# Pneumatic three-position wafer chuck lift

**Who and why**
- For builders of 300 mm wafer tools.
- It hangs under a vacuum load lock, lifts a wafer off the robot's blade, then shuts the lock with its plate.

**Positions and force**
- Home; transfer at 11.5 to 12.5 mm; closed at 52.5 to 53.5 mm.
- Closed: hold one atmosphere on the tool's seal (338 mm mean diameter, on the plate's face) plus 3 kN of seal load.
- Transfer within 2 s, closing within 4 s more, without shocks.
- 24 V signal at each position.

**Wafer**
- 300 mm to SEMI M1; touch only its outer 3 mm.
- 8 mm of room under it for the blade.
- Holding points swing at most 1 mm either way about the axis.

**Fits**
- Chamber bore 356.3 mm.
- The tool's retaining ring, 309 mm bore, passes over the finished unit and holds the lid with eight M6 screws on a 334 mm circle. It takes the outward thrust.
- From 200 mm outside the lid, a frame beam runs past one side, 90 mm from the axis.
- At most 650 mm long at home, 80 kg.
- 8 mm push-in air tubes.

**Conditions**
- Air 0.5 MPa, 1.0 MPa at most; cylinder proof 1.6 MPa.
- −5 to 60 °C.
- Vacuum side: 0.001 mbar, helium leak below 1e-8 mbar l/s, no grease, zinc or compressed air.
- One million cycles between vacuum seal changes; that seal must be replaceable.

**Business**
- 120 a year.
- Works cost 5,000 euros; one-off tooling 5,000 euros.
- We are a vacuum and pneumatics firm with machining, sheet metal, welding and clean assembly. Suppliers cast, forge, extrude, mould, grind, plate and make vacuum parts.

The designer's answer:

## What the closed lock asks for

One atmosphere on a 338 mm circle is 0.1013 × 89,700 mm² = 9.1 kN. With 3 kN for the seal, the plate must push 12.1 kN at 0.5 MPa. At 1.0 MPa the same pistons load everything twice as hard, so the structure must be sized there.

The transfer step has little to lift: a wafer and the ram, about 23 kg. The long stroke needs the force.

I lay the unit out posts down, with heights from the post tips. In the tool it hangs the other way up.

## Force beside a frame beam

| Choice | Option | Result |
|---|---|---|
| Thrust | One 160 mm piston | 10.1 kN: too weak |
| | One 180 mm piston | 12.7 kN, but with a 5 mm wall the barrel reaches 95 mm from the axis and hits the beam |
| | **Two 140 mm pistons on one rod** | 14.9 kN, barrel radius 75 mm; costs a divider and a barrel in length |
| Middle stop | Retractable pin | Needs its own actuator and must clear before every closing |
| | Short cylinder carrying the long one | Moves the whole main cylinder and its hoses |
| | **Short piston that pushes the rod, unattached** | One more barrel and divider; nothing to retract |
| Vacuum crossing | Sliding rod seal | Carries grease and air inside |
| | Formed bellows | Works over about a quarter of its length: some 210 mm, making the unit about 700 mm long |
| | **Edge-welded bellows** | 100 mm at home, 47 mm closed |

The thrust is (15,394 + 14,432) mm² × 0.5 MPa = 14.9 kN; the second area loses the 35 mm rod. About 14 kN is left after friction.

## Three positions from two strokes

The short piston travels 12 mm onto the upper divider. Its push rod bears on the ram without being joined to it. Air on both main pistons then carries the ram 41 mm further, until the lower piston meets the rod cover at 53 mm. Both strokes sit in the middle of their bands.

The lower piston is 28 mm high and the second 27 mm, in equal barrels. The second therefore clears both its ends by 0.5 mm, and only the lower one stops the ram at home and closed.

Atmosphere on the bellows pulls the ram toward the chamber with about 320 N (63.5 mm mean diameter), more than the ram weighs. Return air at half the supply or less keeps it on the push rod. At 0.25 MPa it takes 3.6 kN from the short piston's 7.7 kN.

## Stopping 23 kg quietly

At 12 mm/s the ram carries about 2 mJ, so the transfer step ends on metal without a cushion. The long stroke has a 45 mm sleeve or nut, 26.5 mm long, that enters a lip seal for about the last 22 mm at either end. The trapped air leaves past an adjustable needle.

Two pistons pushing against one throttled room would raise it to 29,826 / 14,432 = 2.07 times the supply. The ram is therefore metered on its feed. Only the closed cushion sees such pressure: 29,826 N / 13,804 mm² = 2.2 MPa at full supply. Hoop stress in the 5 mm barrel wall is then 2.2 × 140 / 10 = 31 MPa.

## Carrying the thrust into the lid

At 1.0 MPa, 29.8 kN runs through four M14 tie rods, the flange, four M16 screws, the pedestal and the lid. Each tie rod carries 7.5 kN on 125 mm², or 60 MPa; at proof pressure it is 95 MPa. Tightening adds to this, as does heat, since aluminium outgrows steel; the torque has to be worked out.

The pedestal is two 12.7 mm walls and an 18 mm plate welded to the lid. The M16 screws stand outside the walls, so the thrust also bends flange, pedestal and welds; their strength and fatigue life aren't shown yet. A casting would need a pattern out of a small tooling budget. Removable covers close the two open sides and give access to the rod joint.

## Plate, posts and a ram that must not turn

The plate is 350 mm across and 21 mm thick, with a 5 mm boss where the rod pushes. Four PEEK posts carry ledges in a 301 mm pocket. The ledges stand 10 mm above the plate, which gives the blade its room.

A bronze fork on the coupling runs on a 12 mm ground rod, 49 mm from the axis. It clocks the posts and keeps torque off the bellows. Two pilots square the coupling to the rod, and shims of 0 to 2 mm under the rod's nose set the plate's height. The piston stop, not the air pressure, then sets how far the tool's seal is squeezed.

## Pieces at 120 a year

| Pieces | Material | Process and what it asks |
|---|---|---|
| Lid, chuck plate | 304 | Turned, drilled; blind threads |
| Walls, pedestal plate | 304 | Cut from plate, milled, welded; torch room |
| Cylinder flange | S235, nickel plated | Cut from plate, milled, tapped |
| Barrels | 6063-T6, hard anodised | Turned from tube, honed; tapered mouths |
| Dividers, rod cover, pistons | 6061-T6 | Turned from bar, drilled; open grooves |
| Head cover | 6061-T6, anodised | Milled; round inside corners |
| Rods | C45, chromed | Turned, ground; thread reliefs |
| Tie rods | C45, zinc plated | Bar cut and threaded |
| Bushes; fork | CuSn12 | Turned; milled |
| Cushion sleeve, nut, needles; glands | 303; brass | Turned |
| Coupling | 304 | Turned, milled, drilled |
| Bellows; its flange | 316L | Stamped diaphragms, edge-welded; turned |
| Posts; switch brackets | PEEK; 6061-T6 | Milled |
| Covers, switch straps | 304 sheet | Laser cut; straps bent |
| Air tubes | PA12 | Cut to length |

Seals, wear bands, piston magnet, guide shaft, fittings, speed controllers, reed switches, shims and fasteners are bought.

## Putting it together

1. Weld the pedestal to the lid, finish the seal faces and register, ream the guide holes in line and drop in the guide rod.
2. Stack the cylinder from the flange outward, tighten the tie rods crosswise and leak test. Bolt it on.
3. Weld the bellows to its flange and the coupling; helium test.
4. Spin this feedthrough onto the rod with its flange loose. Fit the fork, tighten the rod against it, then bolt the flange. No torque passes through the bellows.
5. Fit plate, posts, remaining fittings, switches and covers.

## Check against the brief

- **Positions:** met as drawn, 12 and 53 mm, if the stacked lengths keep within 0.5 mm.
- **Closing force:** met with the return side vented, about 14 kN against 12.1 kN. Return air left at 0.25 MPa would bring it to about 10.4 kN, too little.
- **Times and soft stops:** to be tested. Closing takes about 9.5 standard litres through 6 mm tube bores.
- **Signals:** met, three reed switches; that home and transfer, only 12 mm apart, never signal together is to be tested.
- **Wafer contact:** met, 2 mm centred and 2.5 mm, the ledge's full width, with the wafer against a post; 3 mm is allowed.
- **Blade room:** met, 10 mm against 8 mm.
- **Swing:** met. Closed, 0.06 mm at the fork plus 0.15 mm of ram sway, × 154/49, gives 0.66 mm either way, against 1 mm. The play of the fork's screws and the plate's dowel is a fixed offset, set when they are tightened.
- **Chamber bore:** met, 356 mm lid in 356.3 mm; its 7 mm O-ring is squeezed 22%.
- **Retaining ring:** met. The widest rigid piece outside the lid is the 276 mm flange, inside 309 mm; the M6 pattern matches.
- **Beam:** met, 78.5 of 90 mm on the side without ports.
- **Length and mass:** met, 589 of 650 mm and 68 of 80 kg.
- **Air tubes:** met, 8 mm sockets.
- **Pressure:** met for the barrels, 31 MPa against about 170 MPa yield. Tie rods, flange, pedestal, lid and chuck plate still need their sums before release; the seals are to be tested at proof pressure, with the 1.0 MPa fittings off, and the closed cushion's at 2.2 MPa.
- **Temperature:** met for the tubes, which hold 1.1 MPa even at 60 °C, and for NBR and FKM; fittings and switches need their ratings confirmed.
- **Vacuum side:** materials met, with stainless steel, PEEK and FKM; silver-plated screws need no grease. Pressure and leak rate to be tested, in a time to be agreed, as helium soaks through FKM.
- **Bellows:** replaceable; one million cycles to be tested.
- **Cost and tooling:** not costed; quotes must be set against 5,000 euros each. One bore throughout, a repeated barrel and piston, the plain steel flange and the welded pedestal serve them.

One weak spot I can't accept. Only air holds a position, so losing it with the lock vented lets the plate be driven home; the tool needs an interlock, but that can't hold the plate once the air has gone. The design can't be released until each main piston's drive port has a pilot-operated check valve, piloted at full supply pressure and with a hand release, that has been shown to hold the plate. Return air at 0.25 MPa may be too weak to open it. The valves' place and their pilot lines have to be worked out first: a valve under the tee moves the feed line outward, and as its controller is turned now, that line has only about 26 mm left inside the retaining ring's bore. The model still lacks these valves.

Three others stay open. The return needs its own low-pressure supply, which the buyer must be asked for. The transfer stop relies on its throttle; it needs a buffer in case that is opened too far. Changing the bellows means venting the chamber and removing the plate, a downtime to raise with the buyer.

design.py (build123d, millimetres) builds the pieces and their assembly, and ends with product, the parts list, where each made piece names the folder of its shop programs. Its other words: bodies: what moves as one, the first standing still; joins: how the copies of a body hold; joints: a tree, each at 0 in the pose drawn; after: joints that move first; holds_by: the pair that keeps a setting, or hand, or load; stops: copies that meet at the end of a range; springs: their two ends; order: each copy with the way it comes from, and how far; show: about six seconds of the product at work; stands: false if it is held, hung or bolted down; mounted: what a wall, door or bench holds; part_of: the larger machine; in_place: wound, tied or threaded where it sits; yearly: how many are made in a year; spec: the ratings, loads, sizes and flows of such a product; harnesses: wires and cables with their ends, holds and runs, cut to length. Part 1 of 2:

FILE: design.py
"""Three-position pneumatic wafer chuck lift, standing on its wafer posts with the rod at home."""
from math import cos, radians, sin, tan

from build123d import *


# A turned outline is a list of (diameter, z), a groove is (root diameter, lower z, width),
# a tapped hole is (diameter, pitch, thread depth, drill depth), an O-ring is (bore, cord).
EDGE, CHAMFER = 0.5, 1
CLEAR = {4: 4.5, 5: 5.5, 6: 6.6, 16: 17.5}
COUNTERBORE = {4: (8, 7), 5: (10, 5.5), 6: (11, 6.5)}

# Cylinder
BORE, RATED_STROKE, RATED_STEP, OVERTRAVEL = 140, 52.5, 11.5, 0.5  # both strokes are +1/0, and made to the middle of that band
STROKE, FIRST_STEP = RATED_STROKE + OVERTRAVEL, RATED_STEP + OVERTRAVEL
BARREL_D, LONG_BARREL, SHORT_BARREL = 150, 93, 51
BARREL_MOUTH, BARREL_LEAD = 141.6, 2.2  # 20 degrees, and wider than the seals' lips
COVER_H, LOWER_H, UPPER_H = 25, 25, 36
HEAD_W, HEAD_H, HEAD_CORNER_H, SCALLOP_R, SCALLOP_FILLET = 157, 23, 16, 43.5, 3
TIE_D, TIE_M, TIE_HOLE, TIE_SPACING, FINE = 14.3, 14, 15.5, 124, 1.5  # 9/16 in bright bar
TIE_IN_FLANGE, TIE_THREAD, TIE_IN_NUT = 17, 22, 11  # the lower thread is a stud's end, screwed home, its run-out counted in
TIE_WASHER_T, LOCK_WASHER_T, COVER_WASHER_T = 2.5, 3.5, 1.2
SPIGOT_D, SPIGOT_H, RELIEF_D, RELIEF_H = BORE - 0.08, 6, 126, 1  # air spreads in the relief
GASKET, GASKET_W, GASKET_AT = (137, 2), 2.65, 3.4
BOSS_D, BOSS_H = 70, 29  # centres the cylinder in flange and pedestal
NUT_ROOM_D, NUT_ROOM_H = 40, 24

# Pistons and rods
PISTON_D, PISTON_BORE, BORE_RING = BORE - 0.6, 22, (21.5, 2)
MAIN_PISTON_H = LONG_BARREL - 2 * SPIGOT_H - STROKE
PISTON_H = SHORT_BARREL - 2 * SPIGOT_H - FIRST_STEP
SEAL_GROOVE, SEAL_W = (130, 10.5, 6.2), 6
BAND_GROOVE, BAND_T, BAND_GAP, MAGNET_GROOVE = (136.8, 2.5, 6), 1.5, 4, (131, 19.5, 4.15)
BORE_GROOVE = (25, 12, GASKET_W)
ROD, ROD_D, ROD_HOLE, ROD_FLATS, FLATS_L = 35, 34.92, 35.4, 32, 13  # ground, before 0.02 of chrome
ROD_LEAD, PILOT_PLAY, PILOT_L = 2.5, 0.03, 7  # the main piston's seat runs on into the tandem rod and centres it
SEAT_D, STUD_M, STUD_L, RUN_OUT = PISTON_BORE - PILOT_PLAY, 20, 22, 3
ROD_SOCKET = (STUD_M, FINE, PILOT_L + 26, PILOT_L + 31)
END_M, END_L, END_IN = 30, 42, 54
NOSE_D, NOSE_L, SHANK_D, SHANK_L, SHANK_FLATS = 28, 10, 32, 29, 27  # a pilot at each end of the thread squares the chuck
SHIM_D, SHIM_BORE, SHIM_T = 26, 19, 1  # 0 to 2 mm of shims under the rod's nose set the chuck's height
BUSH_D, BUSH_BORE, BUSH_H, BUSH_TIGHT = 41, 35.1, 12, 0.06  # the bore closes by 0.05 as the bush is pressed in
DIVIDER_BUSH_BORE = 35.3  # only steadies the tandem rod: the rod cover's bush and the wear bands guide the ram
ROD_RING, ROD_RING_D, ROD_RING_W, LAND = (34, 3.5), 41, 4.7, 1.5
CUP_GROOVE, WIPER_GROOVE, WIPER_MOUTH, WIPER_LIP = (45, -18, 8), (43, -27.5, 5), (39.5, -BOSS_H, 3), 2

# Cushions
CUSHION_D, CUSHION_H, POCKET_D, POCKET_H = 45, 26.5, 48, 27
CUSHION_SEAL_D, CUSHION_SEAL_H, CUSHION_SEAL_AT = 55, 5, 2.5
PIN_HOLE_D, PIN_HOLE_H, PIN_HOLE_CIRCLE, PUSH_HOLE_CIRCLE = 5, 6, 32, 22
NEEDLE_Z, NEEDLE_WELL_D, NEEDLE_WELL_H = 12.5, 20, 13
GLAND_TAP, GLAND_IN, GLAND_RUN_OUT, GLAND_D, GLAND_H, GLAND_FLATS = (12, 1, 25, 28), 10, (10.5, 8, 2), 16, 4, 14
NEEDLE_BORE, NEEDLE_MOUTH, NEEDLE_SEAT_D, NEEDLE_SEAT_R = 8, 9.4, 5, 31
NEEDLE_TIP_R, NEEDLE_L, NEEDLE_BODY, NEEDLE_GROOVE, NEEDLE_CORD = 29, 44, 20, (5.5, 10, 2), 1.5
NEEDLE_M, NEEDLE_PITCH, NEEDLE_RUN_OUT = 6, 0.75, (4.9, NEEDLE_BODY, 2)
NEEDLE_SHUT, NEEDLE_OPEN, NEEDLE_NUT_OFF = 4 * 360, -4 * 360, -10 * 360  # degrees from the works setting
SLOT_W, SLOT_H, BYPASS_D, BYPASS_R = 1.6, 1.5, 3, 34

# Air ports: Rp 1/4 to ISO 7-1, for R 1/4 fittings and 8 mm tube
PORT, PORT_Z, PORT_IN = (13.16, 1.337, 11, 14), 8.5, 7
DUCT_D, DUCT_R = 8, 55
TUBE_D, TUBE_BORE, TUBE_IN = 8, 6, 17  # nylon 12: 19 bar at 20 C, 11 bar at 60 C
SOCKET_D, NECK_D, AIRWAY = 14.5, 13, 6
ELBOW_H, ELBOW_REACH, STUD_HEX_Z, STUD_TOP = 23.5, 25.5, 5, 10.5
CONTROL_D, CONTROL_CORE, CONTROL_BODY, CONTROL_H, CONTROL_REACH = 21, 15, (5, 32), 22.5, 32
LOCK_RING, KNOB = (17, 39, 42), (13, 45, 50)  # diameter, from, to
ADAPTER_L, ADAPTER_GAP, HEAD_SWIVEL, FEED_SWIVEL, RETURN_SWIVEL = 33, 8, 30, 40, 135

# Flange and pedestal
FLANGE_D, FLANGE_W, FLANGE_T, PLATE_T = 276, 175, 19, 18
BOLT_M, BOLT_GRID = 16, (122, 208)
WALL_W, WALL_H, WALL_T, WALL_SPAN, PEDESTAL_TURN = 115, 125, 12.7, 134, 17
WALL_TAP = (4, 0.7, 10, 13)  # depths, and the walls' thickness
SHEET_T, SHEET_GAP, SHEET_CORNER, WELD_LEG = 1.21, 1.5, 8, 4

# A fork on the coupling runs on a rod in the pedestal: it clocks the chuck and keeps torque off the bellows
GUIDE_D, GUIDE_L, GUIDE_R, GUIDE_IN, GUIDE_PLAY = 12, 150, 49, 7.5, 0.08
FORK_X, FORK_L, FORK_W, FORK_H, FORK_SCREW_Y, FORK_TAP = 30, 24, 44, 14, 15, (6, 1, 15, 17)

# Lid: the rim plugs into the tool's 356.3 bore; the tool's retaining ring, screwed to the step, takes the thrust
LID_D, LID_T, RIM_T, LID_STEP_D = 356, 26, 23, 308
RIM_GROOVE, RIM_RING = (345.4, 5, 9), (340, 7)
RIM_CIRCLE, RIM_HOLES, RIM_TAP = 334, 8, (6, 1, 10, 14)  # threads and depths
LID_BORE, LID_RECESS_D, LID_RECESS_H, LID_TAP = 80, 122, 11, (5, 0.8, 9, 11)

# Vacuum feedthrough
BELLOWS_D, BELLOWS_BORE, BELLOWS_L = 76, 51, 100
BELLOWS_FOLDS, BELLOWS_PLY, BELLOWS_FREE = 64, 0.13, 82  # 0.82 mm of stroke a fold: +90 to -170 MPa at the inner welds
LIP_T, LIP_NECK_D, LIP_NECK_H = 0.5, 73, 3  # weld lips
FOOT_T, FOOT_CIRCLE, FOOT_RING, BELLOWS_SCREWS = 8, 107, (88, 3), 6
FACE_GROOVE_W, FACE_GROOVE_H = 4, 2.3
FOOT_GROOVE_D = FOOT_RING[0] + 2 * (FOOT_RING[1] - FACE_GROOVE_W)  # the O-ring lies against its groove's vacuum side
VENT_W, VENT_H = 3.2, 0.5
STEM_D, STEM_IN, STEM_GROOVE, STEM_CORD = 42, 7, (39, 2, GASKET_W), 2
STEM_CIRCLE, STEM_SCREWS, STEM_TAP = 28, 4, (6, 1, 12, 15)
DOWEL_D, DOWEL_L, DOWEL_IN = 4, 12, 8
HUB_H, HUB_CORE, HUB_RUN_OUT, HUB_SPARE_D, HUB_SPARE = 21, 28.4, 5, 17, 2

# Chuck: the posts' ledges make a pocket for a 300 mm wafer to SEMI M1
CHUCK_D, CHUCK_T, CHUCK_FACE_D, CHUCK_FACE_H, CHUCK_GAP, CHUCK_TURN = 350, 21, 347, 9, 4, 3
CHUCK_BOSS_D, CHUCK_BOSS_H = 116, 5  # spreads the thrust
POST_H, POST_L, POST_W, POST_CORNER, POST_R, POST_ANGLES = 15, 18, 12, 2.5, 154, (60, 120, 219, 321)
WAFER_POCKET, LEDGE_H, LEDGE_W, LEDGE_RELIEF = 301, 5, 2.5, 1  # only the wafer's outer 2 mm are touched
POST_LEAD, POST_LEAD_ANGLE, POST_IN, POST_SCREW_AT = 4, 15, 2, 3.5
POST_TAP, POST_PLAY = (4, 0.7, 8, 11), 0.2

# Switches: x runs along the barrel's tangent at the switch, y outward
SWITCH_W, SWITCH_T, SWITCH_L, SWITCH_TOP, SWITCH_ANGLE, GROMMET_L = 18, 13, 32, 11, 23, 4
BRACKET_H, BRACKET_BORE, BRACKET_WALL, STRAP_SCREW_X = 14, 14.5, 11, 17
STRAP_T, STRAP_W, STRAP_HOOK, STRAP_END, STRAP_BEND = 0.76, 12, 8, 22.5, 1
LEAD_D, COIL_W, COIL_H, COIL_PITCH, COIL_TURNS = 3.4, 48, 60, 3.5, 3

# Heights above the floor
Z_CHUCK = POST_H
Z_LID = Z_CHUCK + CHUCK_T + CHUCK_GAP
Z_WALL = Z_LID + LID_T
Z_PLATE = Z_WALL + WALL_H
Z_FLANGE = Z_PLATE + PLATE_T
Z_COVER = Z_FLANGE + FLANGE_T
Z_LOWER = Z_COVER + COVER_H + LONG_BARREL
Z_UPPER = Z_LOWER + LOWER_H + LONG_BARREL
Z_HEAD = Z_UPPER + UPPER_H + SHORT_BARREL
Z_CAP_NUT = Z_HEAD + HEAD_CORNER_H + TIE_WASHER_T
CHUCK_H = CHUCK_T + CHUCK_BOSS_H
Z_STEM = Z_CHUCK + CHUCK_H - STEM_IN
Z_FOOT = Z_LID + LID_RECESS_H - FOOT_T
FOOT_H = FOOT_T + EDGE + LIP_NECK_H + LIP_T
Z_BELLOWS = Z_FOOT + FOOT_H
Z_HUB = Z_BELLOWS + BELLOWS_L
Z_FORK = Z_HUB + HUB_H - FORK_H / 2
Z_ROD = Z_HUB + HUB_H - END_IN
Z_PISTONS = (Z_LOWER - SPIGOT_H - MAIN_PISTON_H,
             Z_UPPER - SPIGOT_H - (MAIN_PISTON_H + PISTON_H) / 2,  # clear at both ends: the main piston stops the rod
             Z_HEAD - SPIGOT_H - PISTON_H)
Z_TANDEM = Z_PISTONS[0] + MAIN_PISTON_H
Z_PUSH = Z_PISTONS[1] + PISTON_H + CUSHION_H
Z_MAGNET = Z_PISTONS[0] + MAGNET_GROOVE[1] + MAGNET_GROOVE[2] / 2
Z_TEE = Z_LOWER + PORT_Z
Z_ADAPTER = Z_TEE - ELBOW_REACH - ADAPTER_GAP - ADAPTER_L

BARREL_R = BARREL_D / 2
PIPE_X = BARREL_R + ELBOW_H
TIE_L = Z_CAP_NUT + TIE_IN_NUT - Z_COVER + TIE_IN_FLANGE
STEM_L = Z_HUB - Z_STEM
COUPLING_L = STEM_L + HUB_H
HUB_FLOOR = COUPLING_L - END_IN - SHIM_T
GLAND_R = BARREL_R - NEEDLE_WELL_H - GLAND_IN
GLAND_L = GLAND_IN + GLAND_H
LINK_TUBE_L = Z_UPPER - Z_LOWER - 2 * (ELBOW_REACH - TUBE_IN)
SHORT_TUBE_L = ADAPTER_GAP + 2 * TUBE_IN
LEDGE_X = WAFER_POCKET / 2 - POST_R
SWITCH_BACK = BARREL_R + SWITCH_T
TIE_R = TIE_SPACING / 2 / cos(radians(45))
BRACKET_X, BRACKET_Y = TIE_R * sin(radians(SWITCH_ANGLE)), TIE_R * cos(radians(SWITCH_ANGLE))
UP = (Align.CENTER, Align.CENTER, Align.MIN)


def circle_of(d, count, start=0):
    return [(d / 2 * cos(radians(start + 360 * i / count)), d / 2 * sin(radians(start + 360 * i / count))) for i in range(count)]


def corners_of(w, h):
    return [(x * w / 2, y * h / 2) for x, y in ((1, 1), (-1, 1), (-1, -1), (1, -1))]


TIE_AT, BOLT_AT = corners_of(TIE_SPACING, TIE_SPACING), corners_of(*BOLT_GRID)
RIM_AT = circle_of(RIM_CIRCLE, RIM_HOLES, 180 / RIM_HOLES)
GUIDE_AT, FOOT_AT = circle_of(2 * GUIDE_R, 1, PEDESTAL_TURN), circle_of(FOOT_CIRCLE, BELLOWS_SCREWS, PEDESTAL_TURN + 180 / BELLOWS_SCREWS)
FORK_AT = [(0, FORK_SCREW_Y), (0, -FORK_SCREW_Y)]
STEM_AT, DOWEL_AT = circle_of(STEM_CIRCLE, STEM_SCREWS), circle_of(STEM_CIRCLE, 1, 45)
PIN_HOLE_AT, PUSH_HOLE_AT = circle_of(PIN_HOLE_CIRCLE, 2), circle_of(PUSH_HOLE_CIRCLE, 2)
POST_TURNS = [angle + CHUCK_TURN - PEDESTAL_TURN for angle in POST_ANGLES]  # from the guide rod
POST_AT = [Rot(0, 0, angle) * Pos(POST_R, 0, 0) for angle in POST_TURNS]


# Turned outlines
def shaft(d, z0, z1, low=EDGE, high=EDGE):
    """One diameter with a chamfer at each end; 0 leaves that end square."""
    return list(dict.fromkeys([(d - 2 * low, z0), (d, z0 + low), (d, z1 - high), (d - 2 * high, z1)]))


def bore(d, z0, z1, low=EDGE, high=EDGE):
    return [(2 * d - x, z) for x, z in shaft(d, z0, z1, low, high)]


def lower_spigot():
    return shaft(SPIGOT_D, -SPIGOT_H, 0, EDGE, 0)


def body_and_spigot(h):
    return shaft(BARREL_D, 0, h, 0, 0) + shaft(SPIGOT_D, h, h + SPIGOT_H, 0)


def lower_relief():
    return bore(RELIEF_D, -SPIGOT_H, RELIEF_H - SPIGOT_H, 0, 0)


def upper_relief(h):
    return bore(RELIEF_D, h + SPIGOT_H - RELIEF_H, h + SPIGOT_H, 0, 0)


def gasket_groove(z):
    return GASKET[0], z - GASKET_W / 2, GASKET_W


def barrel_inside(length):
    return [(BARREL_MOUTH, 0), (BORE, BARREL_LEAD), (BORE, length - BARREL_LEAD), (BARREL_MOUTH, length)]


def rod_outline(z0, shoulder, seat):
    """Running length with lead-ins for the seals, piston seat and threaded stud."""
    top = shoulder + seat
    return ([(ROD_D - 2, z0), (ROD_D, z0 + ROD_LEAD), (ROD_D, shoulder - ROD_LEAD), (ROD_D - 2, shoulder)]
            + shaft(SEAT_D, shoulder, top - CHAMFER, 0, 0.7) + shaft(STUD_M, top - CHAMFER, top + STUD_L, 0, 1.2))


def run_out(d, z):
    return d - 2.3, z, RUN_OUT  # DIN 76 relief for a 1.5 pitch


def hub_inside(thread_d):
    return (bore(NOSE_D, HUB_FLOOR, HUB_THREAD[0], 0, 0) + bore(thread_d, *HUB_THREAD, 0, 0)
            + bore(SHANK_D, HUB_THREAD[1], COUPLING_L, 0))


FLOOR = SPIGOT_H - RELIEF_H  # from a barrel seat to the relief's floor
COVER_BUSH_Z = COVER_H + SPIGOT_H - POCKET_H - BUSH_H
COVER_OUT = shaft(BOSS_D - 0.1, -BOSS_H, 0, CHAMFER, 0) + body_and_spigot(COVER_H)
COVER_IN = (bore(ROD_HOLE, -BOSS_H, COVER_BUSH_Z, 0, 0) + bore(BUSH_D, COVER_BUSH_Z, COVER_BUSH_Z + BUSH_H, 0)
            + bore(POCKET_D, COVER_BUSH_Z + BUSH_H, COVER_H + FLOOR, 0) + upper_relief(COVER_H))
COVER_GROOVES = [(CUSHION_SEAL_D, COVER_H + SPIGOT_H - CUSHION_SEAL_AT - CUSHION_SEAL_H, CUSHION_SEAL_H), CUP_GROOVE, WIPER_GROOVE, WIPER_MOUTH]

LOWER_BUSH_Z = LOWER_H + FLOOR - BUSH_H
LOWER_OUT = lower_spigot() + body_and_spigot(LOWER_H)
LOWER_IN = lower_relief() + bore(ROD_HOLE, -FLOOR, LOWER_BUSH_Z, EDGE, 0) + bore(BUSH_D, LOWER_BUSH_Z, LOWER_H + FLOOR, 0) + upper_relief(LOWER_H)
LOWER_GROOVES = [(ROD_RING_D, LOWER_BUSH_Z - LAND - ROD_RING_W, ROD_RING_W)]

UPPER_BUSH_Z = POCKET_H - SPIGOT_H
UPPER_OUT = lower_spigot() + body_and_spigot(UPPER_H)
UPPER_IN = (lower_relief() + bore(POCKET_D, -FLOOR, UPPER_BUSH_Z, EDGE, 0) + bore(BUSH_D, UPPER_BUSH_Z, UPPER_BUSH_Z + BUSH_H, EDGE, 0)
            + bore(ROD_HOLE, UPPER_BUSH_Z + BUSH_H, UPPER_H + FLOOR, 0) + upper_relief(UPPER_H))
UPPER_GROOVES = [(CUSHION_SEAL_D, CUSHION_SEAL_AT - SPIGOT_H, CUSHION_SEAL_H), (ROD_RING_D, UPPER_BUSH_Z + BUSH_H + LAND, ROD_RING_W)]

HEAD_IN = lower_relief() + bore(NUT_ROOM_D, -FLOOR, NUT_ROOM_H - SPIGOT_H, 0, 0)

MAIN_SHOULDER = Z_PISTONS[0] - CUSHION_H - Z_ROD
MAIN_ROD = (shaft(NOSE_D - PILOT_PLAY, 0, NOSE_L, EDGE, 0) + shaft(END_M, NOSE_L, END_L, CHAMFER, 0)[1:]
            + shaft(SHANK_D - PILOT_PLAY, END_L, END_L + SHANK_L, EDGE, 0)
            + rod_outline(END_L + SHANK_L, MAIN_SHOULDER, CUSHION_H + MAIN_PISTON_H + PILOT_L))
MAIN_RUN_OUTS = [run_out(END_M, END_L - RUN_OUT), run_out(STUD_M, Z_TANDEM - Z_ROD + PILOT_L - CHAMFER)]
SHANK_FLATS_Z = END_IN + 2
TANDEM_PILOT = bore(PISTON_BORE, 0, PILOT_L, EDGE, 0)
TANDEM_L, PUSH_L = Z_PISTONS[1] - Z_TANDEM, Z_PISTONS[2] - Z_PUSH
TANDEM_ROD, TANDEM_RUN_OUT = rod_outline(0, TANDEM_L, PISTON_H), run_out(STUD_M, TANDEM_L + PISTON_H - CHAMFER)
PUSH_ROD, PUSH_RUN_OUT = rod_outline(0, PUSH_L, PISTON_H), run_out(STUD_M, PUSH_L + PISTON_H - CHAMFER)
CUSHION = [(CUSHION_D - 2 * EDGE, 0), (CUSHION_D, EDGE), (CUSHION_D, CUSHION_H - 2), (CUSHION_D - 2, CUSHION_H)]
NEEDLE = [(3, 0), (5.4, 6)] + shaft(NEEDLE_BORE - 0.1, 8, NEEDLE_BODY, EDGE, 0) + shaft(NEEDLE_M, NEEDLE_BODY, NEEDLE_L, 0)
NEEDLE_LEAD = NEEDLE_MOUTH / 2 / tan(radians(30))
GLAND = shaft(GLAND_TAP[0], 0, GLAND_IN, 0.7, 0) + shaft(GLAND_D, GLAND_IN, GLAND_L, 0, 0)
COUPLING_OUT = shaft(STEM_D - 0.06, 0, STEM_L, EDGE, 0) + shaft(BELLOWS_D, STEM_L, COUPLING_L, 0)
COUPLING_RUN_OUT = (END_M + 0.5, HUB_FLOOR + NOSE_L - HUB_SPARE, HUB_RUN_OUT)
HUB_THREAD = (sum(COUPLING_RUN_OUT[1:]), HUB_FLOOR + END_L)
LID_OUT = shaft(LID_D, 0, RIM_T, CHAMFER, 1.5) + shaft(LID_STEP_D, RIM_T, LID_T, 0, CHAMFER)
LID_IN = bore(LID_RECESS_D, 0, LID_RECESS_H, EDGE, 0) + bore(LID_BORE, LID_RECESS_H, LID_T)
FOOT_OUT, FOOT_IN = shaft(LID_RECESS_D - 0.3, 0, FOOT_T) + shaft(BELLOWS_D, FOOT_T, FOOT_H, 0, 0), bore(BELLOWS_BORE, 0, FOOT_H, EDGE, 0)
FOOT_NECK, HUB_NECK = (LIP_NECK_D, FOOT_T + EDGE, LIP_NECK_H), (LIP_NECK_D, STEM_L + LIP_T, LIP_NECK_H)
CHUCK_OUT = shaft(CHUCK_FACE_D, 0, CHUCK_FACE_H, EDGE, 0) + shaft(CHUCK_D, CHUCK_FACE_H, CHUCK_T) + shaft(CHUCK_BOSS_D, CHUCK_T, CHUCK_H, 0)
CHUCK_IN = bore(STEM_D, CHUCK_H - STEM_IN, CHUCK_H, 0, CHAMFER)


# Features that several pieces share
def revolved(points, mode=Mode.ADD):
    with BuildSketch(Plane.XZ) as section:
        with BuildLine():
            Polyline([(d / 2, z) for d, z in points], close=True)
        make_face()
    revolve(section.sketch, Axis.Z, mode=mode)


def turned(outline, mode=Mode.ADD):
    revolved([(0, outline[0][1]), *outline, (0, outline[-1][1])], mode)


def bored(outline):
    turned(outline, Mode.SUBTRACT)


def grooved(from_d, *grooves):
    for d, z, w in grooves:
        revolved([(from_d, z), (d, z), (d, z + w), (from_d, z + w)], Mode.SUBTRACT)


def face_groove(inner, z):
    outer = inner + 2 * FACE_GROOVE_W
    return [(inner, z), (outer, z), (outer, z + FACE_GROOVE_H), (inner, z + FACE_GROOVE_H)]


def on_top(points, z):
    return Locations([Pos(x, y, z) for x, y in points])


def underneath(points, z=0):
    return Locations([Pos(x, y, z) * Rot(180, 0, 0) for x, y in points])


def radial(angle, z, r=BARREL_R):
    """A place on the side of the cylinder: its z points outward, its x down."""
    return Rot(0, 0, angle) * Pos(r, 0, z) * Rot(0, 90, 0)


def drilled(d, depth):
    Cylinder(d / 2, depth, align=(Align.CENTER, Align.CENTER, Align.MAX), mode=Mode.SUBTRACT)


def tapped(d, pitch, thread_depth, drill_depth):
    drilled(d, thread_depth)
    drilled(round(d - pitch, 1), drill_depth)


def hexagon(across_flats, z0, z1):
    with BuildSketch(Plane.XY.offset(z0)) as outline:
        RegularPolygon(across_flats / 2, 6, major_radius=False)
    extrude(outline.sketch, z1 - z0)


def spanner_flats(across, z, length, count=2):
    with Locations((0, 0, z)), PolarLocations(across, count, 90):
        Box(across, across, length, align=UP, mode=Mode.SUBTRACT)


def knurled(d, z0, z1, count):
    with BuildSketch(Plane.XY.offset(z0)) as grooves, PolarLocations(d / 2, count):
        Polygon((-0.08, 0), (0.02, -0.6), (0.02, 0.6), align=None)
    extrude(grooves.sketch, z1 - z0, mode=Mode.SUBTRACT)


def port_to_face(angle, z, face_z, r=BARREL_R):
    with Locations(radial(angle, z, r)):
        tapped(*PORT)
        drilled(DUCT_D, r - DUCT_R + DUCT_D / 2)
    with Locations(Rot(0, 0, angle) * Pos(DUCT_R, 0, (z + face_z) / 2)):
        Cylinder(AIRWAY / 2, abs(face_z - z), mode=Mode.SUBTRACT)


def port_to_pocket(angle, z):
    with Locations(radial(angle, z)):
        tapped(*PORT)
        drilled(DUCT_D, BARREL_R - POCKET_D / 2 + 1)


def needle_valve(z, face_z):
    with Locations(radial(180, z)):
        drilled(NEEDLE_WELL_D, NEEDLE_WELL_H)
        tapped(*GLAND_TAP)
        with underneath([(0, 0)], -GLAND_TAP[3]):  # lead-in for the O-ring
            Cone(NEEDLE_MOUTH / 2, 0, NEEDLE_LEAD, align=UP, mode=Mode.SUBTRACT)
        drilled(NEEDLE_BORE, BARREL_R - NEEDLE_SEAT_R)
        drilled(NEEDLE_SEAT_D, BARREL_R - POCKET_D / 2 + 1)
    with Locations((-BYPASS_R, 0, (z + face_z) / 2)):
        Cylinder(BYPASS_D / 2, abs(face_z - z), mode=Mode.SUBTRACT)


# Cylinder
def make_rod_cover():
    with BuildPart() as cover:
        turned(COVER_OUT)
        bored(COVER_IN)
        grooved(BORE, gasket_groove(COVER_H + GASKET_AT))
        grooved(ROD, *COVER_GROOVES)
        port_to_pocket(90, COVER_H - PORT_Z)  # return port
        needle_valve(COVER_H - NEEDLE_Z, COVER_H + SPIGOT_H)
    return cover.part


def make_lower_divider():
    with BuildPart() as divider:
        turned(LOWER_OUT)
        bored(LOWER_IN)
        grooved(BORE, gasket_groove(-GASKET_AT), gasket_groove(LOWER_H + GASKET_AT))
        grooved(ROD, *LOWER_GROOVES)
        port_to_face(0, PORT_Z, -SPIGOT_H)
        port_to_face(90, LOWER_H - PORT_Z, LOWER_H + SPIGOT_H)
    return divider.part


def make_upper_divider():
    with BuildPart() as divider:
        turned(UPPER_OUT)
        bored(UPPER_IN)
        grooved(BORE, gasket_groove(-GASKET_AT), gasket_groove(UPPER_H + GASKET_AT))
        grooved(ROD, *UPPER_GROOVES)
        port_to_pocket(0, PORT_Z)
        port_to_face(90, UPPER_H - PORT_Z, UPPER_H + SPIGOT_H)
        needle_valve(NEEDLE_Z, -SPIGOT_H)
    return divider.part


def make_head_cover():
    with BuildPart() as head:
        Box(HEAD_W, HEAD_W, HEAD_H, align=UP)
        with on_top(corners_of(HEAD_W, HEAD_W), HEAD_H):
            drilled(2 * SCALLOP_R, HEAD_H - HEAD_CORNER_H)
        fillet(head.edges().filter_by(GeomType.CIRCLE).group_by(Axis.Z)[0], SCALLOP_FILLET)
        with on_top(TIE_AT, HEAD_H):
            Hole(TIE_HOLE / 2)
        turned(lower_spigot())
        bored(HEAD_IN)
        grooved(BORE, gasket_groove(-GASKET_AT))
        port_to_face(0, PORT_Z, -SPIGOT_H, HEAD_W / 2)
    return head.part


def make_barrel(length):
    with BuildPart() as barrel:
        turned(shaft(BARREL_D, 0, length))
        bored(barrel_inside(length))
    return barrel.part


def make_long_barrel():
    return make_barrel(LONG_BARREL)


def make_short_barrel():
    return make_barrel(SHORT_BARREL)


def make_piston(height=PISTON_H):
    with BuildPart() as piston:
        turned(shaft(PISTON_D, 0, height))
        bored(bore(PISTON_BORE, 0, height))
        grooved(BORE, BAND_GROOVE, SEAL_GROOVE)
        grooved(PISTON_BORE, BORE_GROOVE)
    return piston.part


def make_main_piston():
    with BuildPart() as piston:
        add(make_piston(MAIN_PISTON_H))
        grooved(BORE, MAGNET_GROOVE)
    return piston.part


def make_main_rod():
    with BuildPart() as rod:
        turned(MAIN_ROD)
        grooved(ROD, *MAIN_RUN_OUTS)
        spanner_flats(SHANK_FLATS, SHANK_FLATS_Z, FLATS_L, 6)  # on the shank, which passes the seals' lips without touching
    return rod.part


def make_tandem_rod():
    with BuildPart() as rod:
        turned(TANDEM_ROD)
        grooved(ROD, TANDEM_RUN_OUT)
        with underneath([(0, 0)]):
            tapped(*ROD_SOCKET)
        bored(TANDEM_PILOT)
        spanner_flats(ROD_FLATS, 0, FLATS_L)
    return rod.part


def make_push_rod():
    with BuildPart() as rod:
        turned(PUSH_ROD)
        grooved(ROD, PUSH_RUN_OUT)
        with underneath(PUSH_HOLE_AT):  # for a pin spanner
            drilled(PIN_HOLE_D, PIN_HOLE_H)
    return rod.part


def make_cushion_sleeve():
    with BuildPart() as sleeve:
        turned(CUSHION)
        bored(bore(PISTON_BORE, 0, CUSHION_H))
    return sleeve.part


def make_cushion_nut():
    with BuildPart() as nut:
        turned(CUSHION)
        bored(bore(STUD_M, 0, CUSHION_H, 0, 0))
        with on_top(PIN_HOLE_AT, CUSHION_H):  # for a pin spanner
            drilled(PIN_HOLE_D, PIN_HOLE_H)
    return nut.part


def make_cushion_needle():
    with BuildPart() as needle:
        turned(NEEDLE)
        grooved(NEEDLE_BORE, NEEDLE_GROOVE, NEEDLE_RUN_OUT)
        with Locations((0, 0, NEEDLE_L - SLOT_H)):
            Box(NEEDLE_WELL_D, SLOT_W, SLOT_H, align=UP, mode=Mode.SUBTRACT)
    return needle.part


def make_needle_gland():
    with BuildPart() as gland:
        turned(GLAND)
        grooved(GLAND_D, GLAND_RUN_OUT)
        spanner_flats(GLAND_FLATS, GLAND_IN, GLAND_H, 6)
        Hole(NEEDLE_M / 2)
    return gland.part


def make_rod_bush(inside=BUSH_BORE):
    with BuildPart() as bush:
        turned(shaft(BUSH_D + BUSH_TIGHT, 0, BUSH_H))
        bored(bore(inside, 0, BUSH_H))
    return bush.part


def make_divider_bush():
    return make_rod_bush(DIVIDER_BUSH_BORE)


def make_tie_rod():
    with BuildPart() as rod:
        turned(shaft(TIE_M, 0, TIE_L, CHAMFER, CHAMFER))
        turned(shaft(TIE_D, TIE_IN_FLANGE, TIE_L - TIE_THREAD, 0, 0))
    return rod.part


# Flange, pedestal and lid
def flange_outline():
    with BuildSketch() as outline:
        Circle(FLANGE_D / 2)
        Rectangle(FLANGE_W, FLANGE_D, mode=Mode.INTERSECT)
    return outline.sketch


def make_cylinder_flange():
    with BuildPart() as flange:
        extrude(flange_outline(), FLANGE_T)
        Hole(BOSS_D / 2)
        chamfer(flange.edges().filter_by(Plane.XY), EDGE)
        with on_top(BOLT_AT, FLANGE_T):
            Hole(CLEAR[BOLT_M] / 2)
        with on_top(TIE_AT, FLANGE_T):
            Hole(TIE_M / 2)
    return flange.part


def make_pedestal_plate():
    with BuildPart() as plate:
        extrude(flange_outline(), PLATE_T)
        chamfer(plate.edges().filter_by(Plane.XY), EDGE)
        Hole(BOSS_D / 2)
        with on_top(GUIDE_AT, PLATE_T):
            Hole(GUIDE_D / 2)
        with on_top(BOLT_AT, PLATE_T):
            Hole(BOLT_M / 2)
    return plate.part


def make_pedestal_wall():
    with BuildPart() as wall:
        Box(WALL_W, WALL_H, WALL_T, align=UP)
        with Locations([radial(angle, WALL_T / 2, WALL_W / 2) for angle in (0, 180)]):
            tapped(*WALL_TAP)
    return wall.part


def side_cover_outline():
    with BuildSketch() as outline:
        Rectangle(WALL_H - 2 * SHEET_GAP, WALL_SPAN - SHEET_GAP)
        chamfer(outline.vertices(), SHEET_CORNER)  # clears the weld beads
        with GridLocations(0, WALL_SPAN - WALL_T, 1, 2):
            Circle(CLEAR[4] / 2, mode=Mode.SUBTRACT)
    return outline.sketch


def make_side_cover():
    with BuildPart() as cover:
        extrude(side_cover_outline(), SHEET_T)
    return cover.part


def make_lid():
    with BuildPart() as lid:
        turned(LID_OUT)
        bored(LID_IN)
        grooved(LID_D, RIM_GROOVE)
        revolved(face_groove(FOOT_GROOVE_D, LID_RECESS_H), Mode.SUBTRACT)
        with on_top(RIM_AT, RIM_T):
            tapped(*RIM_TAP)
        with underneath(FOOT_AT, LID_RECESS_H):
            tapped(*LID_TAP)
        with on_top(GUIDE_AT, LID_T):
            drilled(GUIDE_D, GUIDE_IN)
    return lid.part


# Feedthrough and chuck
def make_ring(outer, inner, height):
    with BuildPart() as ring:
        Cylinder(outer / 2, height, align=UP)
        Hole(inner / 2)
    return ring.part


def make_bellows():
    return make_ring(BELLOWS_D, BELLOWS_BORE, BELLOWS_L)


def make_bellows_flange():
    with BuildPart() as flange:
        turned(FOOT_OUT)
        bored(FOOT_IN)
        grooved(BELLOWS_D, FOOT_NECK)
        with underneath(FOOT_AT):
            CounterBoreHole(CLEAR[5] / 2, COUNTERBORE[5][0] / 2, COUNTERBORE[5][1])
    return flange.part


def fork_outline():
    with BuildSketch() as outline:
        with Locations((FORK_X + FORK_L / 2, 0)):
            RectangleRounded(FORK_L, FORK_W, EDGE)
        with Locations((GUIDE_R - GUIDE_D / 2 - 1, 0)):
            SlotOverall(FORK_L, GUIDE_D + GUIDE_PLAY, align=(Align.MIN, Align.CENTER), mode=Mode.SUBTRACT)
    return outline.sketch


def make_guide_fork():
    with BuildPart() as fork:
        extrude(fork_outline(), FORK_H / 2, both=True)
        with Locations(radial(0, 0, FORK_X + FORK_L)), on_top(FORK_AT, 0):
            CounterBoreHole(CLEAR[6] / 2, COUNTERBORE[6][0] / 2, COUNTERBORE[6][1])
    return fork.part


def make_rod_coupling():
    with BuildPart() as coupling:
        turned(COUPLING_OUT)
        bored(hub_inside(END_M))
        with on_top([(0, 0)], HUB_FLOOR):
            drilled(HUB_SPARE_D, HUB_SPARE)
        grooved(HUB_SPARE_D, COUPLING_RUN_OUT)
        grooved(STEM_D, STEM_GROOVE)
        grooved(BELLOWS_D, HUB_NECK)
        with Locations(radial(0, Z_FORK - Z_STEM, FORK_X)):
            Box(FORK_H, BELLOWS_D, FORK_L, align=UP, mode=Mode.SUBTRACT)
            with on_top(FORK_AT, 0):
                tapped(*FORK_TAP)
        with underneath(STEM_AT):
            tapped(*STEM_TAP)
        with underneath(DOWEL_AT):
            drilled(DOWEL_D - 0.02, DOWEL_IN + 1)
        Box(STEM_D, VENT_W, VENT_H, align=UP, mode=Mode.SUBTRACT)  # vents the joint through two of the screws
    return coupling.part


def post_outline(play=0):
    with BuildSketch() as outline:
        RectangleRounded(POST_L + play, POST_W + play, POST_CORNER)
    return outline.sketch


def make_chuck_plate():
    with BuildPart() as plate:
        turned(CHUCK_OUT)
        bored(CHUCK_IN)
        with underneath(STEM_AT):
            CounterBoreHole(CLEAR[6] / 2, COUNTERBORE[6][0] / 2, COUNTERBORE[6][1])
        with underneath(DOWEL_AT):
            Hole((DOWEL_D + 0.1) / 2)
        for place in POST_AT:
            extrude(place * post_outline(POST_PLAY), POST_IN, mode=Mode.SUBTRACT)
        with Locations(POST_AT), underneath([(POST_SCREW_AT, 0)], POST_IN):
            tapped(*POST_TAP)
    return plate.part


def make_wafer_post():
    with BuildPart() as post:
        extrude(post_outline(), POST_H + POST_IN)
        with BuildSketch(Plane.XZ):  # ledge, with a lead-in that centres the wafer
            Polygon((-POST_L, 0), (LEDGE_X + POST_LEAD * tan(radians(POST_LEAD_ANGLE)), 0), (LEDGE_X, POST_LEAD),
                    (LEDGE_X, LEDGE_H), (LEDGE_X - LEDGE_W, LEDGE_H), (LEDGE_X - LEDGE_W, LEDGE_H + LEDGE_RELIEF),
                    (-POST_L, LEDGE_H + LEDGE_RELIEF), align=None)
        extrude(amount=POST_W, both=True, mode=Mode.SUBTRACT)
        with underneath([(POST_SCREW_AT, 0)]):
            CounterBoreHole(CLEAR[4] / 2, COUNTERBORE[4][0] / 2, COUNTERBORE[4][1])
    return post.part


# Switch mounts and air line
def bracket_outline():
    near, far = SWITCH_W / 2 + 0.2, BRACKET_X + BRACKET_WALL + 2
    back, front = BRACKET_Y + BRACKET_WALL, BRACKET_Y - BRACKET_WALL
    with BuildSketch() as outline:
        Polygon((near, BARREL_R + 2), (BRACKET_X, front), (far, front), (far, back), (STRAP_END + 5, back),
                (STRAP_END + 2, SWITCH_BACK), (near, SWITCH_BACK), align=None)
        fillet(outline.vertices().sort_by_distance((STRAP_END, SWITCH_BACK))[0], 3.5)
    return outline.sketch


BRACKET_SCREW = Pos(STRAP_SCREW_X, SWITCH_BACK, 0) * Rot(-90, 0, 0)
BRACKET_SET_SCREW = Pos(BRACKET_X, BRACKET_Y, 0) * Rot(0, 90, 0)


def make_switch_bracket():
    with BuildPart() as bracket:
        extrude(bracket_outline(), BRACKET_H / 2, both=True)
        with Locations((BRACKET_X, BRACKET_Y)):
            Hole(BRACKET_BORE / 2)
        with Locations(BRACKET_SCREW, BRACKET_SET_SCREW * Pos(0, 0, 2 * BRACKET_WALL)):
            drilled(4, 2 * BRACKET_WALL)  # M4, through
    return bracket.part


def make_switch_strap():
    with BuildPart() as strap:
        with BuildSketch() as section:
            with Locations((-SWITCH_W / 2 - STRAP_T, SWITCH_BACK + STRAP_T)):
                Rectangle(STRAP_END + SWITCH_W / 2 + STRAP_T, STRAP_HOOK + STRAP_T, align=(Align.MIN, Align.MAX))
            fillet(section.vertices().group_by(Axis.Y)[-1].sort_by(Axis.X)[0], STRAP_BEND + STRAP_T)
            with Locations((-SWITCH_W / 2, SWITCH_BACK)):
                RectangleRounded(2 * STRAP_END, 2 * STRAP_HOOK, STRAP_BEND, align=(Align.MIN, Align.MAX), mode=Mode.SUBTRACT)
        extrude(amount=STRAP_W / 2, both=True)
        with Locations(BRACKET_SCREW):
            Hole(CLEAR[4] / 2)
    return strap.part


def make_link_tube():
    return make_ring(TUBE_D, TUBE_BORE, LINK_TUBE_L)


def make_short_tube():
    return make_ring(TUBE_D, TUBE_BORE, SHORT_TUBE_L)


# Bought parts
def make_o_ring(inner, cord):
    with BuildPart() as ring:
        Torus((inner + cord) / 2, cord / 2)
    return ring.part


def make_lip_seal(inner, outer, h):
    """A U-cup with its lips toward +z, each 0.6 into what it presses on."""
    w = outer - inner
    with BuildPart() as seal:
        revolved([(inner + 0.5, 0), (outer - 0.3, 0), (outer + 1.2, 0.8 * h), (outer - 0.1 * w, h), (outer - 0.3 * w, h),
                  (inner + w / 2, h / 2), (inner + 0.3 * w, h), (inner + 0.1 * w, h), (inner - 1.2, 0.8 * h)])
    return seal.part


def make_piston_seal():
    with BuildPart() as seal:
        add(make_lip_seal(SEAL_GROOVE[0], BORE, SEAL_W / 2))
        mirror(about=Plane.XY)
    return seal.part


def make_wiper():
    """The body fills its groove, and the lip stands out through the open mouth toward -z."""
    outer, _, h = WIPER_GROOVE
    with BuildPart() as wiper:
        revolved([(ROD + 1.5, h), (outer + 0.3, h), (outer + 0.3, 0), (WIPER_MOUTH[0] - 1, 0),
                  (ROD + 0.6, -WIPER_LIP), (ROD - 1, -WIPER_LIP), (ROD + 1.5, h / 4)])
    return wiper.part


def make_guide_rod():
    with BuildPart() as rod:
        turned(shaft(GUIDE_D - 0.02, 0, GUIDE_L, CHAMFER, CHAMFER))
    return rod.part


def make_weld_bead():
    with BuildPart() as bead:
        with BuildSketch(Plane.YZ):
            Polygon((0, 0), (WELD_LEG, 0), (0, WELD_LEG), align=None)
        extrude(amount=WALL_W / 2, both=True)
    return bead.part


def make_cap_screw(d, length, vent=0):
    head, key = {4: (7, 3), 5: (8.5, 4), 6: (10, 5), 16: (24, 14)}[d]
    with BuildPart() as screw:
        turned(shaft(d, -length, 0, EDGE, 0) + shaft(head, 0, d, 0, d / 10))
        with BuildSketch(Plane.XY.offset(d)):
            RegularPolygon(key / 2, 6, major_radius=False)
        extrude(amount=-0.55 * d, mode=Mode.SUBTRACT)
        if vent:
            Hole(vent / 2)
    return screw.part


def make_flange_screw():
    with BuildPart() as screw:
        add(make_cap_screw(BOLT_M, 40))
        knurled(1.5 * BOLT_M, 0, BOLT_M - 3, 60)
    return screw.part


def make_set_screw():
    with BuildPart() as screw:
        turned(shaft(4, -6, 0, EDGE, 0))
        with BuildSketch():
            RegularPolygon(1, 6, major_radius=False)
        extrude(amount=-2.3, mode=Mode.SUBTRACT)
    return screw.part


def make_nut(d, across_flats, h):
    with BuildPart() as nut:
        hexagon(across_flats, 0, h)
        turned(shaft(1.16 * across_flats, 0, h, 0.07 * across_flats, 0.07 * across_flats), Mode.INTERSECT)
        Hole(d / 2)
    return nut.part


def make_cap_nut():
    with BuildPart() as nut:
        add(make_nut(TIE_M, 19, 10))
        with Locations((0, 0, 10)):
            Sphere(9, arc_size1=0, align=UP)
        with underneath([(0, 0)]):
            drilled(TIE_M, TIE_IN_NUT + 3)
    return nut.part


def make_split_ring(outer, inner, height, gap=0.5):
    with BuildPart() as ring:
        add(make_ring(outer, inner, height))
        with Locations(Location((outer / 2, 0, height / 2), (30, 0, 0))):
            Box(outer, gap, 2 * height, mode=Mode.SUBTRACT)
    return ring.part


def make_wear_band():
    return make_split_ring(BAND_GROOVE[0] + 2 * BAND_T, BAND_GROOVE[0], BAND_GROOVE[2] - 0.2, BAND_GAP)


def make_socket(reach):
    """Push-in end with its release collar, along z."""
    with BuildPart() as socket:
        turned(shaft(NECK_D - 0.4, 0, reach - 17, 0, 0) + shaft(SOCKET_D, reach - 17, reach - 3, EDGE, CHAMFER)
               + shaft(10.5, reach - 3, reach - 1.4, 0, 0) + shaft(SOCKET_D - 1, reach - 1.4, reach, 0))
    return socket.part


def tube_seat(reach):
    Cylinder(AIRWAY / 2 - 0.2, reach, align=UP, mode=Mode.SUBTRACT)
    with Locations((0, 0, reach)):
        drilled(TUBE_D + 0.2, 3)  # the release collar clears the tube
        drilled(TUBE_D - 0.04, TUBE_IN)


SWIVEL = shaft(8, STUD_TOP, STUD_TOP + 3, 0, 0) + shaft(9, STUD_TOP + 3, STUD_TOP + 5, 0)  # the body turns on this barb


def make_fitting_stud():
    with BuildPart() as stud:
        turned(shaft(PORT[0], -PORT_IN, STUD_HEX_Z, CHAMFER, 0))
        hexagon(14, STUD_HEX_Z, STUD_TOP)
        turned(SWIVEL)
        Hole(AIRWAY / 2)
    return stud.part


def make_fitting_body(*sides):
    ends = [radial(side, ELBOW_H, 0) for side in sides]
    socket = make_socket(ELBOW_REACH)
    with BuildPart() as body:
        turned(shaft(NECK_D, STUD_TOP, ELBOW_H + NECK_D / 2, 0, 2))
        with Locations(ends):
            add(socket)
            tube_seat(ELBOW_REACH)
        bored(SWIVEL)
        Cylinder(AIRWAY / 2, ELBOW_H + AIRWAY / 2, align=UP, mode=Mode.SUBTRACT)
    return body.part


def make_controller_core():
    low, high = CONTROL_BODY
    with BuildPart() as core:
        turned(shaft(PORT[0], -PORT_IN, low - 1.5, CHAMFER, 0) + shaft(19, low - 1.5, low, 0, 0) + shaft(CONTROL_CORE, low, high, 0, 0)
               + shaft(5, high, LOCK_RING[1], 0, 0) + shaft(*LOCK_RING) + shaft(5, LOCK_RING[2], KNOB[1], 0, 0) + shaft(*KNOB))
        knurled(*LOCK_RING, 36)
        knurled(*KNOB, 28)
        hexagon(19, high, high + 5)
        with Locations((0, 0, KNOB[2])):
            Box(14, 1, 2, mode=Mode.SUBTRACT)
        with underneath([(0, 0)], -PORT_IN):
            drilled(AIRWAY, PORT_IN + CONTROL_H + AIRWAY / 2)
        with Locations(radial(0, CONTROL_H, CONTROL_D)):
            drilled(AIRWAY - 0.4, CONTROL_D)
    return core.part


def make_controller_body():
    socket = make_socket(CONTROL_REACH)
    with BuildPart() as body:
        turned(shaft(CONTROL_D, *CONTROL_BODY))
        with Locations(radial(0, CONTROL_H, 0)):
            add(socket)
            tube_seat(CONTROL_REACH)
        Cylinder(CONTROL_CORE / 2, CONTROL_BODY[1], align=UP, mode=Mode.SUBTRACT)
    return body.part


def make_adapter():
    with BuildPart() as adapter:
        add(make_nut(PORT[0], 19, 15))
        turned(shaft(14, 11, ADAPTER_L - 3, 0, CHAMFER) + shaft(10.5, ADAPTER_L - 3, ADAPTER_L - 1.4, 0, 0) + shaft(SOCKET_D - 1, ADAPTER_L - 1.4, ADAPTER_L, 0))
        tube_seat(ADAPTER_L)
    return adapter.part


LEAD_EXIT = Pos(0, BARREL_R + SWITCH_T / 2, SWITCH_TOP - SWITCH_L - GROMMET_L)


def make_reed_switch():
    with BuildPart() as switch:
        with Locations((0, BARREL_R, SWITCH_TOP)):
            Box(SWITCH_W, SWITCH_T + 1, SWITCH_L, align=(Align.CENTER, Align.MIN, Align.MAX))
        chamfer(switch.edges().filter_by(Axis.Z), 1.8)
        with Locations(BRACKET_SCREW):  # seat for the strap
            Box(4 * SWITCH_W, STRAP_W + 0.2, 2, align=UP, mode=Mode.SUBTRACT)
        with Locations(LEAD_EXIT):
            Cylinder(3, GROMMET_L, align=UP)
    return switch.part


def make_cable_tie():
    with BuildPart() as tie:
        with Locations((COIL_TURNS * COIL_PITCH / 2 + 2.8, 0, 0)):
            Box(5, 6, 6)
        fillet(tie.edges(), 1)
        with BuildSketch():
            SlotOverall(COIL_TURNS * COIL_PITCH + 2, LEAD_D + 2)
            SlotOverall(COIL_TURNS * COIL_PITCH, LEAD_D, mode=Mode.SUBTRACT)
        extrude(amount=1.8, both=True)
    return tie.part


# Places
def middle(groove):
    return groove[1] + groove[2] / 2


def at(z):
    return Pos(0, 0, z)


FLIP = Rot(180, 0, 0)
PEDESTAL = Rot(0, 0, PEDESTAL_TURN) * at(Z_WALL + WALL_H / 2)
CHUCK = Rot(0, 0, PEDESTAL_TURN)
SIDE_COVERS = [PEDESTAL * radial(angle, 0, WALL_W / 2) for angle in (0, 180)]
COVER_SCREWS = [place * Pos(0, side * (WALL_SPAN - WALL_T) / 2, SHEET_T) for place in SIDE_COVERS for side in (1, -1)]
GASKETS = [Z_COVER + COVER_H + GASKET_AT, Z_LOWER - GASKET_AT, Z_LOWER + LOWER_H + GASKET_AT,
           Z_UPPER - GASKET_AT, Z_UPPER + UPPER_H + GASKET_AT, Z_HEAD - GASKET_AT]
NEEDLES = [radial(180, z, 0) for z in (Z_COVER + COVER_H - NEEDLE_Z, Z_UPPER + NEEDLE_Z)]
CONTROLLERS = [radial(0, Z_HEAD + PORT_Z, HEAD_W / 2) * Rot(0, 0, -HEAD_SWIVEL),  # first step
               radial(90, Z_UPPER + UPPER_H - PORT_Z) * Rot(0, 0, -90)]  # return of the short piston
# The ram is metered in and exhausts freely: two pistons driving against one throttled room would double its pressure
FEEDS = [Pos(PIPE_X, 0, Z_ADAPTER) * FLIP * Rot(0, 0, FEED_SWIVEL),  # full stroke
         radial(90, Z_COVER + COVER_H - PORT_Z) * Rot(0, 0, -RETURN_SWIVEL)]  # return, its tube led over the flange screw
ELBOWS = [radial(0, Z_UPPER + PORT_Z),  # drives the second piston
          radial(90, Z_LOWER + LOWER_H - PORT_Z) * Rot(0, 0, -90)]  # takes the tool's vent line from the room under it
TEE = radial(0, Z_TEE)
SWITCHES = [at(Z_MAGNET) * Rot(0, 0, 45 - SWITCH_ANGLE),  # home
            at(Z_MAGNET - FIRST_STEP) * Rot(0, 0, SWITCH_ANGLE - 45),  # transfer
            at(Z_MAGNET - STROKE) * Rot(0, 0, -45 - SWITCH_ANGLE)]  # closed
BRACKETS = [place * Rot(0, over, 0) for place, over in zip(SWITCHES, (180, 0, 180))]
# Each lead is coiled and tied: the coil's place, and the angles on it of its start and its tie
COILS = [(Pos(-17, 118, 328), 300, 450), (Pos(-17, 102, 316) * Rot(0, 0, 180), 270, 330), (Pos(111, 78, 250) * Rot(0, 0, 50), 230, 350)]


def on_coil(place, angle):
    return place * Pos(COIL_W / 2 * cos(radians(angle)), 0, COIL_H / 2 * sin(radians(angle))) * Rot(0, -angle, 0)


if __name__ == "__main__":
    wall, side_cover, long_barrel, piston, bush = make_pedestal_wall(), make_side_cover(), make_long_barrel(), make_piston(), make_rod_bush()
    tie_rod, needle, post, bracket, strap = make_tie_rod(), make_cushion_needle(), make_wafer_post(), make_switch_bracket(), make_switch_strap()
    cushion_seal, flange_screw = make_lip_seal(CUSHION_D, CUSHION_SEAL_D, CUSHION_SEAL_H), make_flange_screw()
    stud, elbow, core, controller = make_fitting_stud(), make_fitting_body(0), make_controller_core(), make_controller_body()
    assembly = Compound(children=[
        at(Z_LID) * make_lid(),  # Lid-1
        *[PEDESTAL * Rot(side, 0, 0) * at(WALL_SPAN / 2 - WALL_T) * wall for side in (90, -90)],  # Pedestal wall
        *[Rot(0, 0, PEDESTAL_TURN + side) * Pos(0, WALL_SPAN / 2, Z_WALL) * make_weld_bead() for side in (180, 0)],  # Weld bead
        at(Z_PLATE) * make_pedestal_plate(),  # Pedestal plate-1
        Pos(*GUIDE_AT[0], Z_WALL - GUIDE_IN) * make_guide_rod(),  # Guide rod-1
        *[place * side_cover for place in SIDE_COVERS],  # Side cover
        *[place * make_split_ring(7, 4.1, COVER_WASHER_T) for place in COVER_SCREWS],  # Cover washer
        *[place * at(COVER_WASHER_T) * make_cap_screw(4, 10) for place in COVER_SCREWS],  # Cover screw
        at(Z_LID + middle(RIM_GROOVE)) * make_o_ring(RIM_GROOVE[0], RIM_RING[1]),  # Rim O-ring-1

        at(Z_FLANGE) * make_cylinder_flange(),  # Cylinder flange-1
        *[Pos(x, y, Z_COVER) * make_split_ring(24.4, 16.2, LOCK_WASHER_T) for x, y in BOLT_AT],  # Lock washer
        *[Pos(x, y, Z_COVER + LOCK_WASHER_T) * flange_screw for x, y in BOLT_AT],  # Flange screw
        at(Z_COVER) * make_rod_cover(),  # Rod cover-1
        *[at(z - LONG_BARREL) * long_barrel for z in (Z_LOWER, Z_UPPER)],  # Long barrel
        at(Z_LOWER) * make_lower_divider(),  # Lower divider-1
        at(Z_UPPER) * make_upper_divider(),  # Upper divider-1
        at(Z_HEAD - SHORT_BARREL) * make_short_barrel(),  # Short barrel-1
        at(Z_HEAD) * make_head_cover(),  # Head cover-1
        *[Pos(x, y, Z_COVER - TIE_IN_FLANGE) * tie_rod for x, y in TIE_AT],  # Tie rod
        *[Pos(x, y, Z_CAP_NUT - TIE_WASHER_T) * make_ring(24, TIE_M + 1, TIE_WASHER_T) for x, y in TIE_AT],  # Tie washer
        *[Pos(x, y, Z_CAP_NUT) * Rot(0, 0, 30) * make_cap_nut() for x, y in TIE_AT],  # Cap nut
        *[at(z) * make_o_ring(*GASKET) for z in GASKETS],  # Barrel gasket
        *[at(z) * bush for z in (Z_COVER + COVER_BUSH_Z, Z_UPPER + UPPER_BUSH_Z)],  # Rod bush
        at(Z_LOWER + LOWER_BUSH_Z) * make_divider_bush(),  # Divider bush-1
        at(Z_COVER + CUP_GROOVE[1]) * make_lip_seal(ROD, CUP_GROOVE[0], CUP_GROOVE[2] - 1),  # Rod seal-1
        at(Z_COVER + WIPER_GROOVE[1]) * make_wiper(),  # Wiper-1
        *[at(z) * make_o_ring(*ROD_RING) for z in (Z_LOWER + middle(LOWER_GROOVES[0]), Z_UPPER + middle(UPPER_GROOVES[1]))],  # Divider seal
        at(Z_COVER + COVER_GROOVES[0][1]) * cushion_seal,  # Cushion seal-1
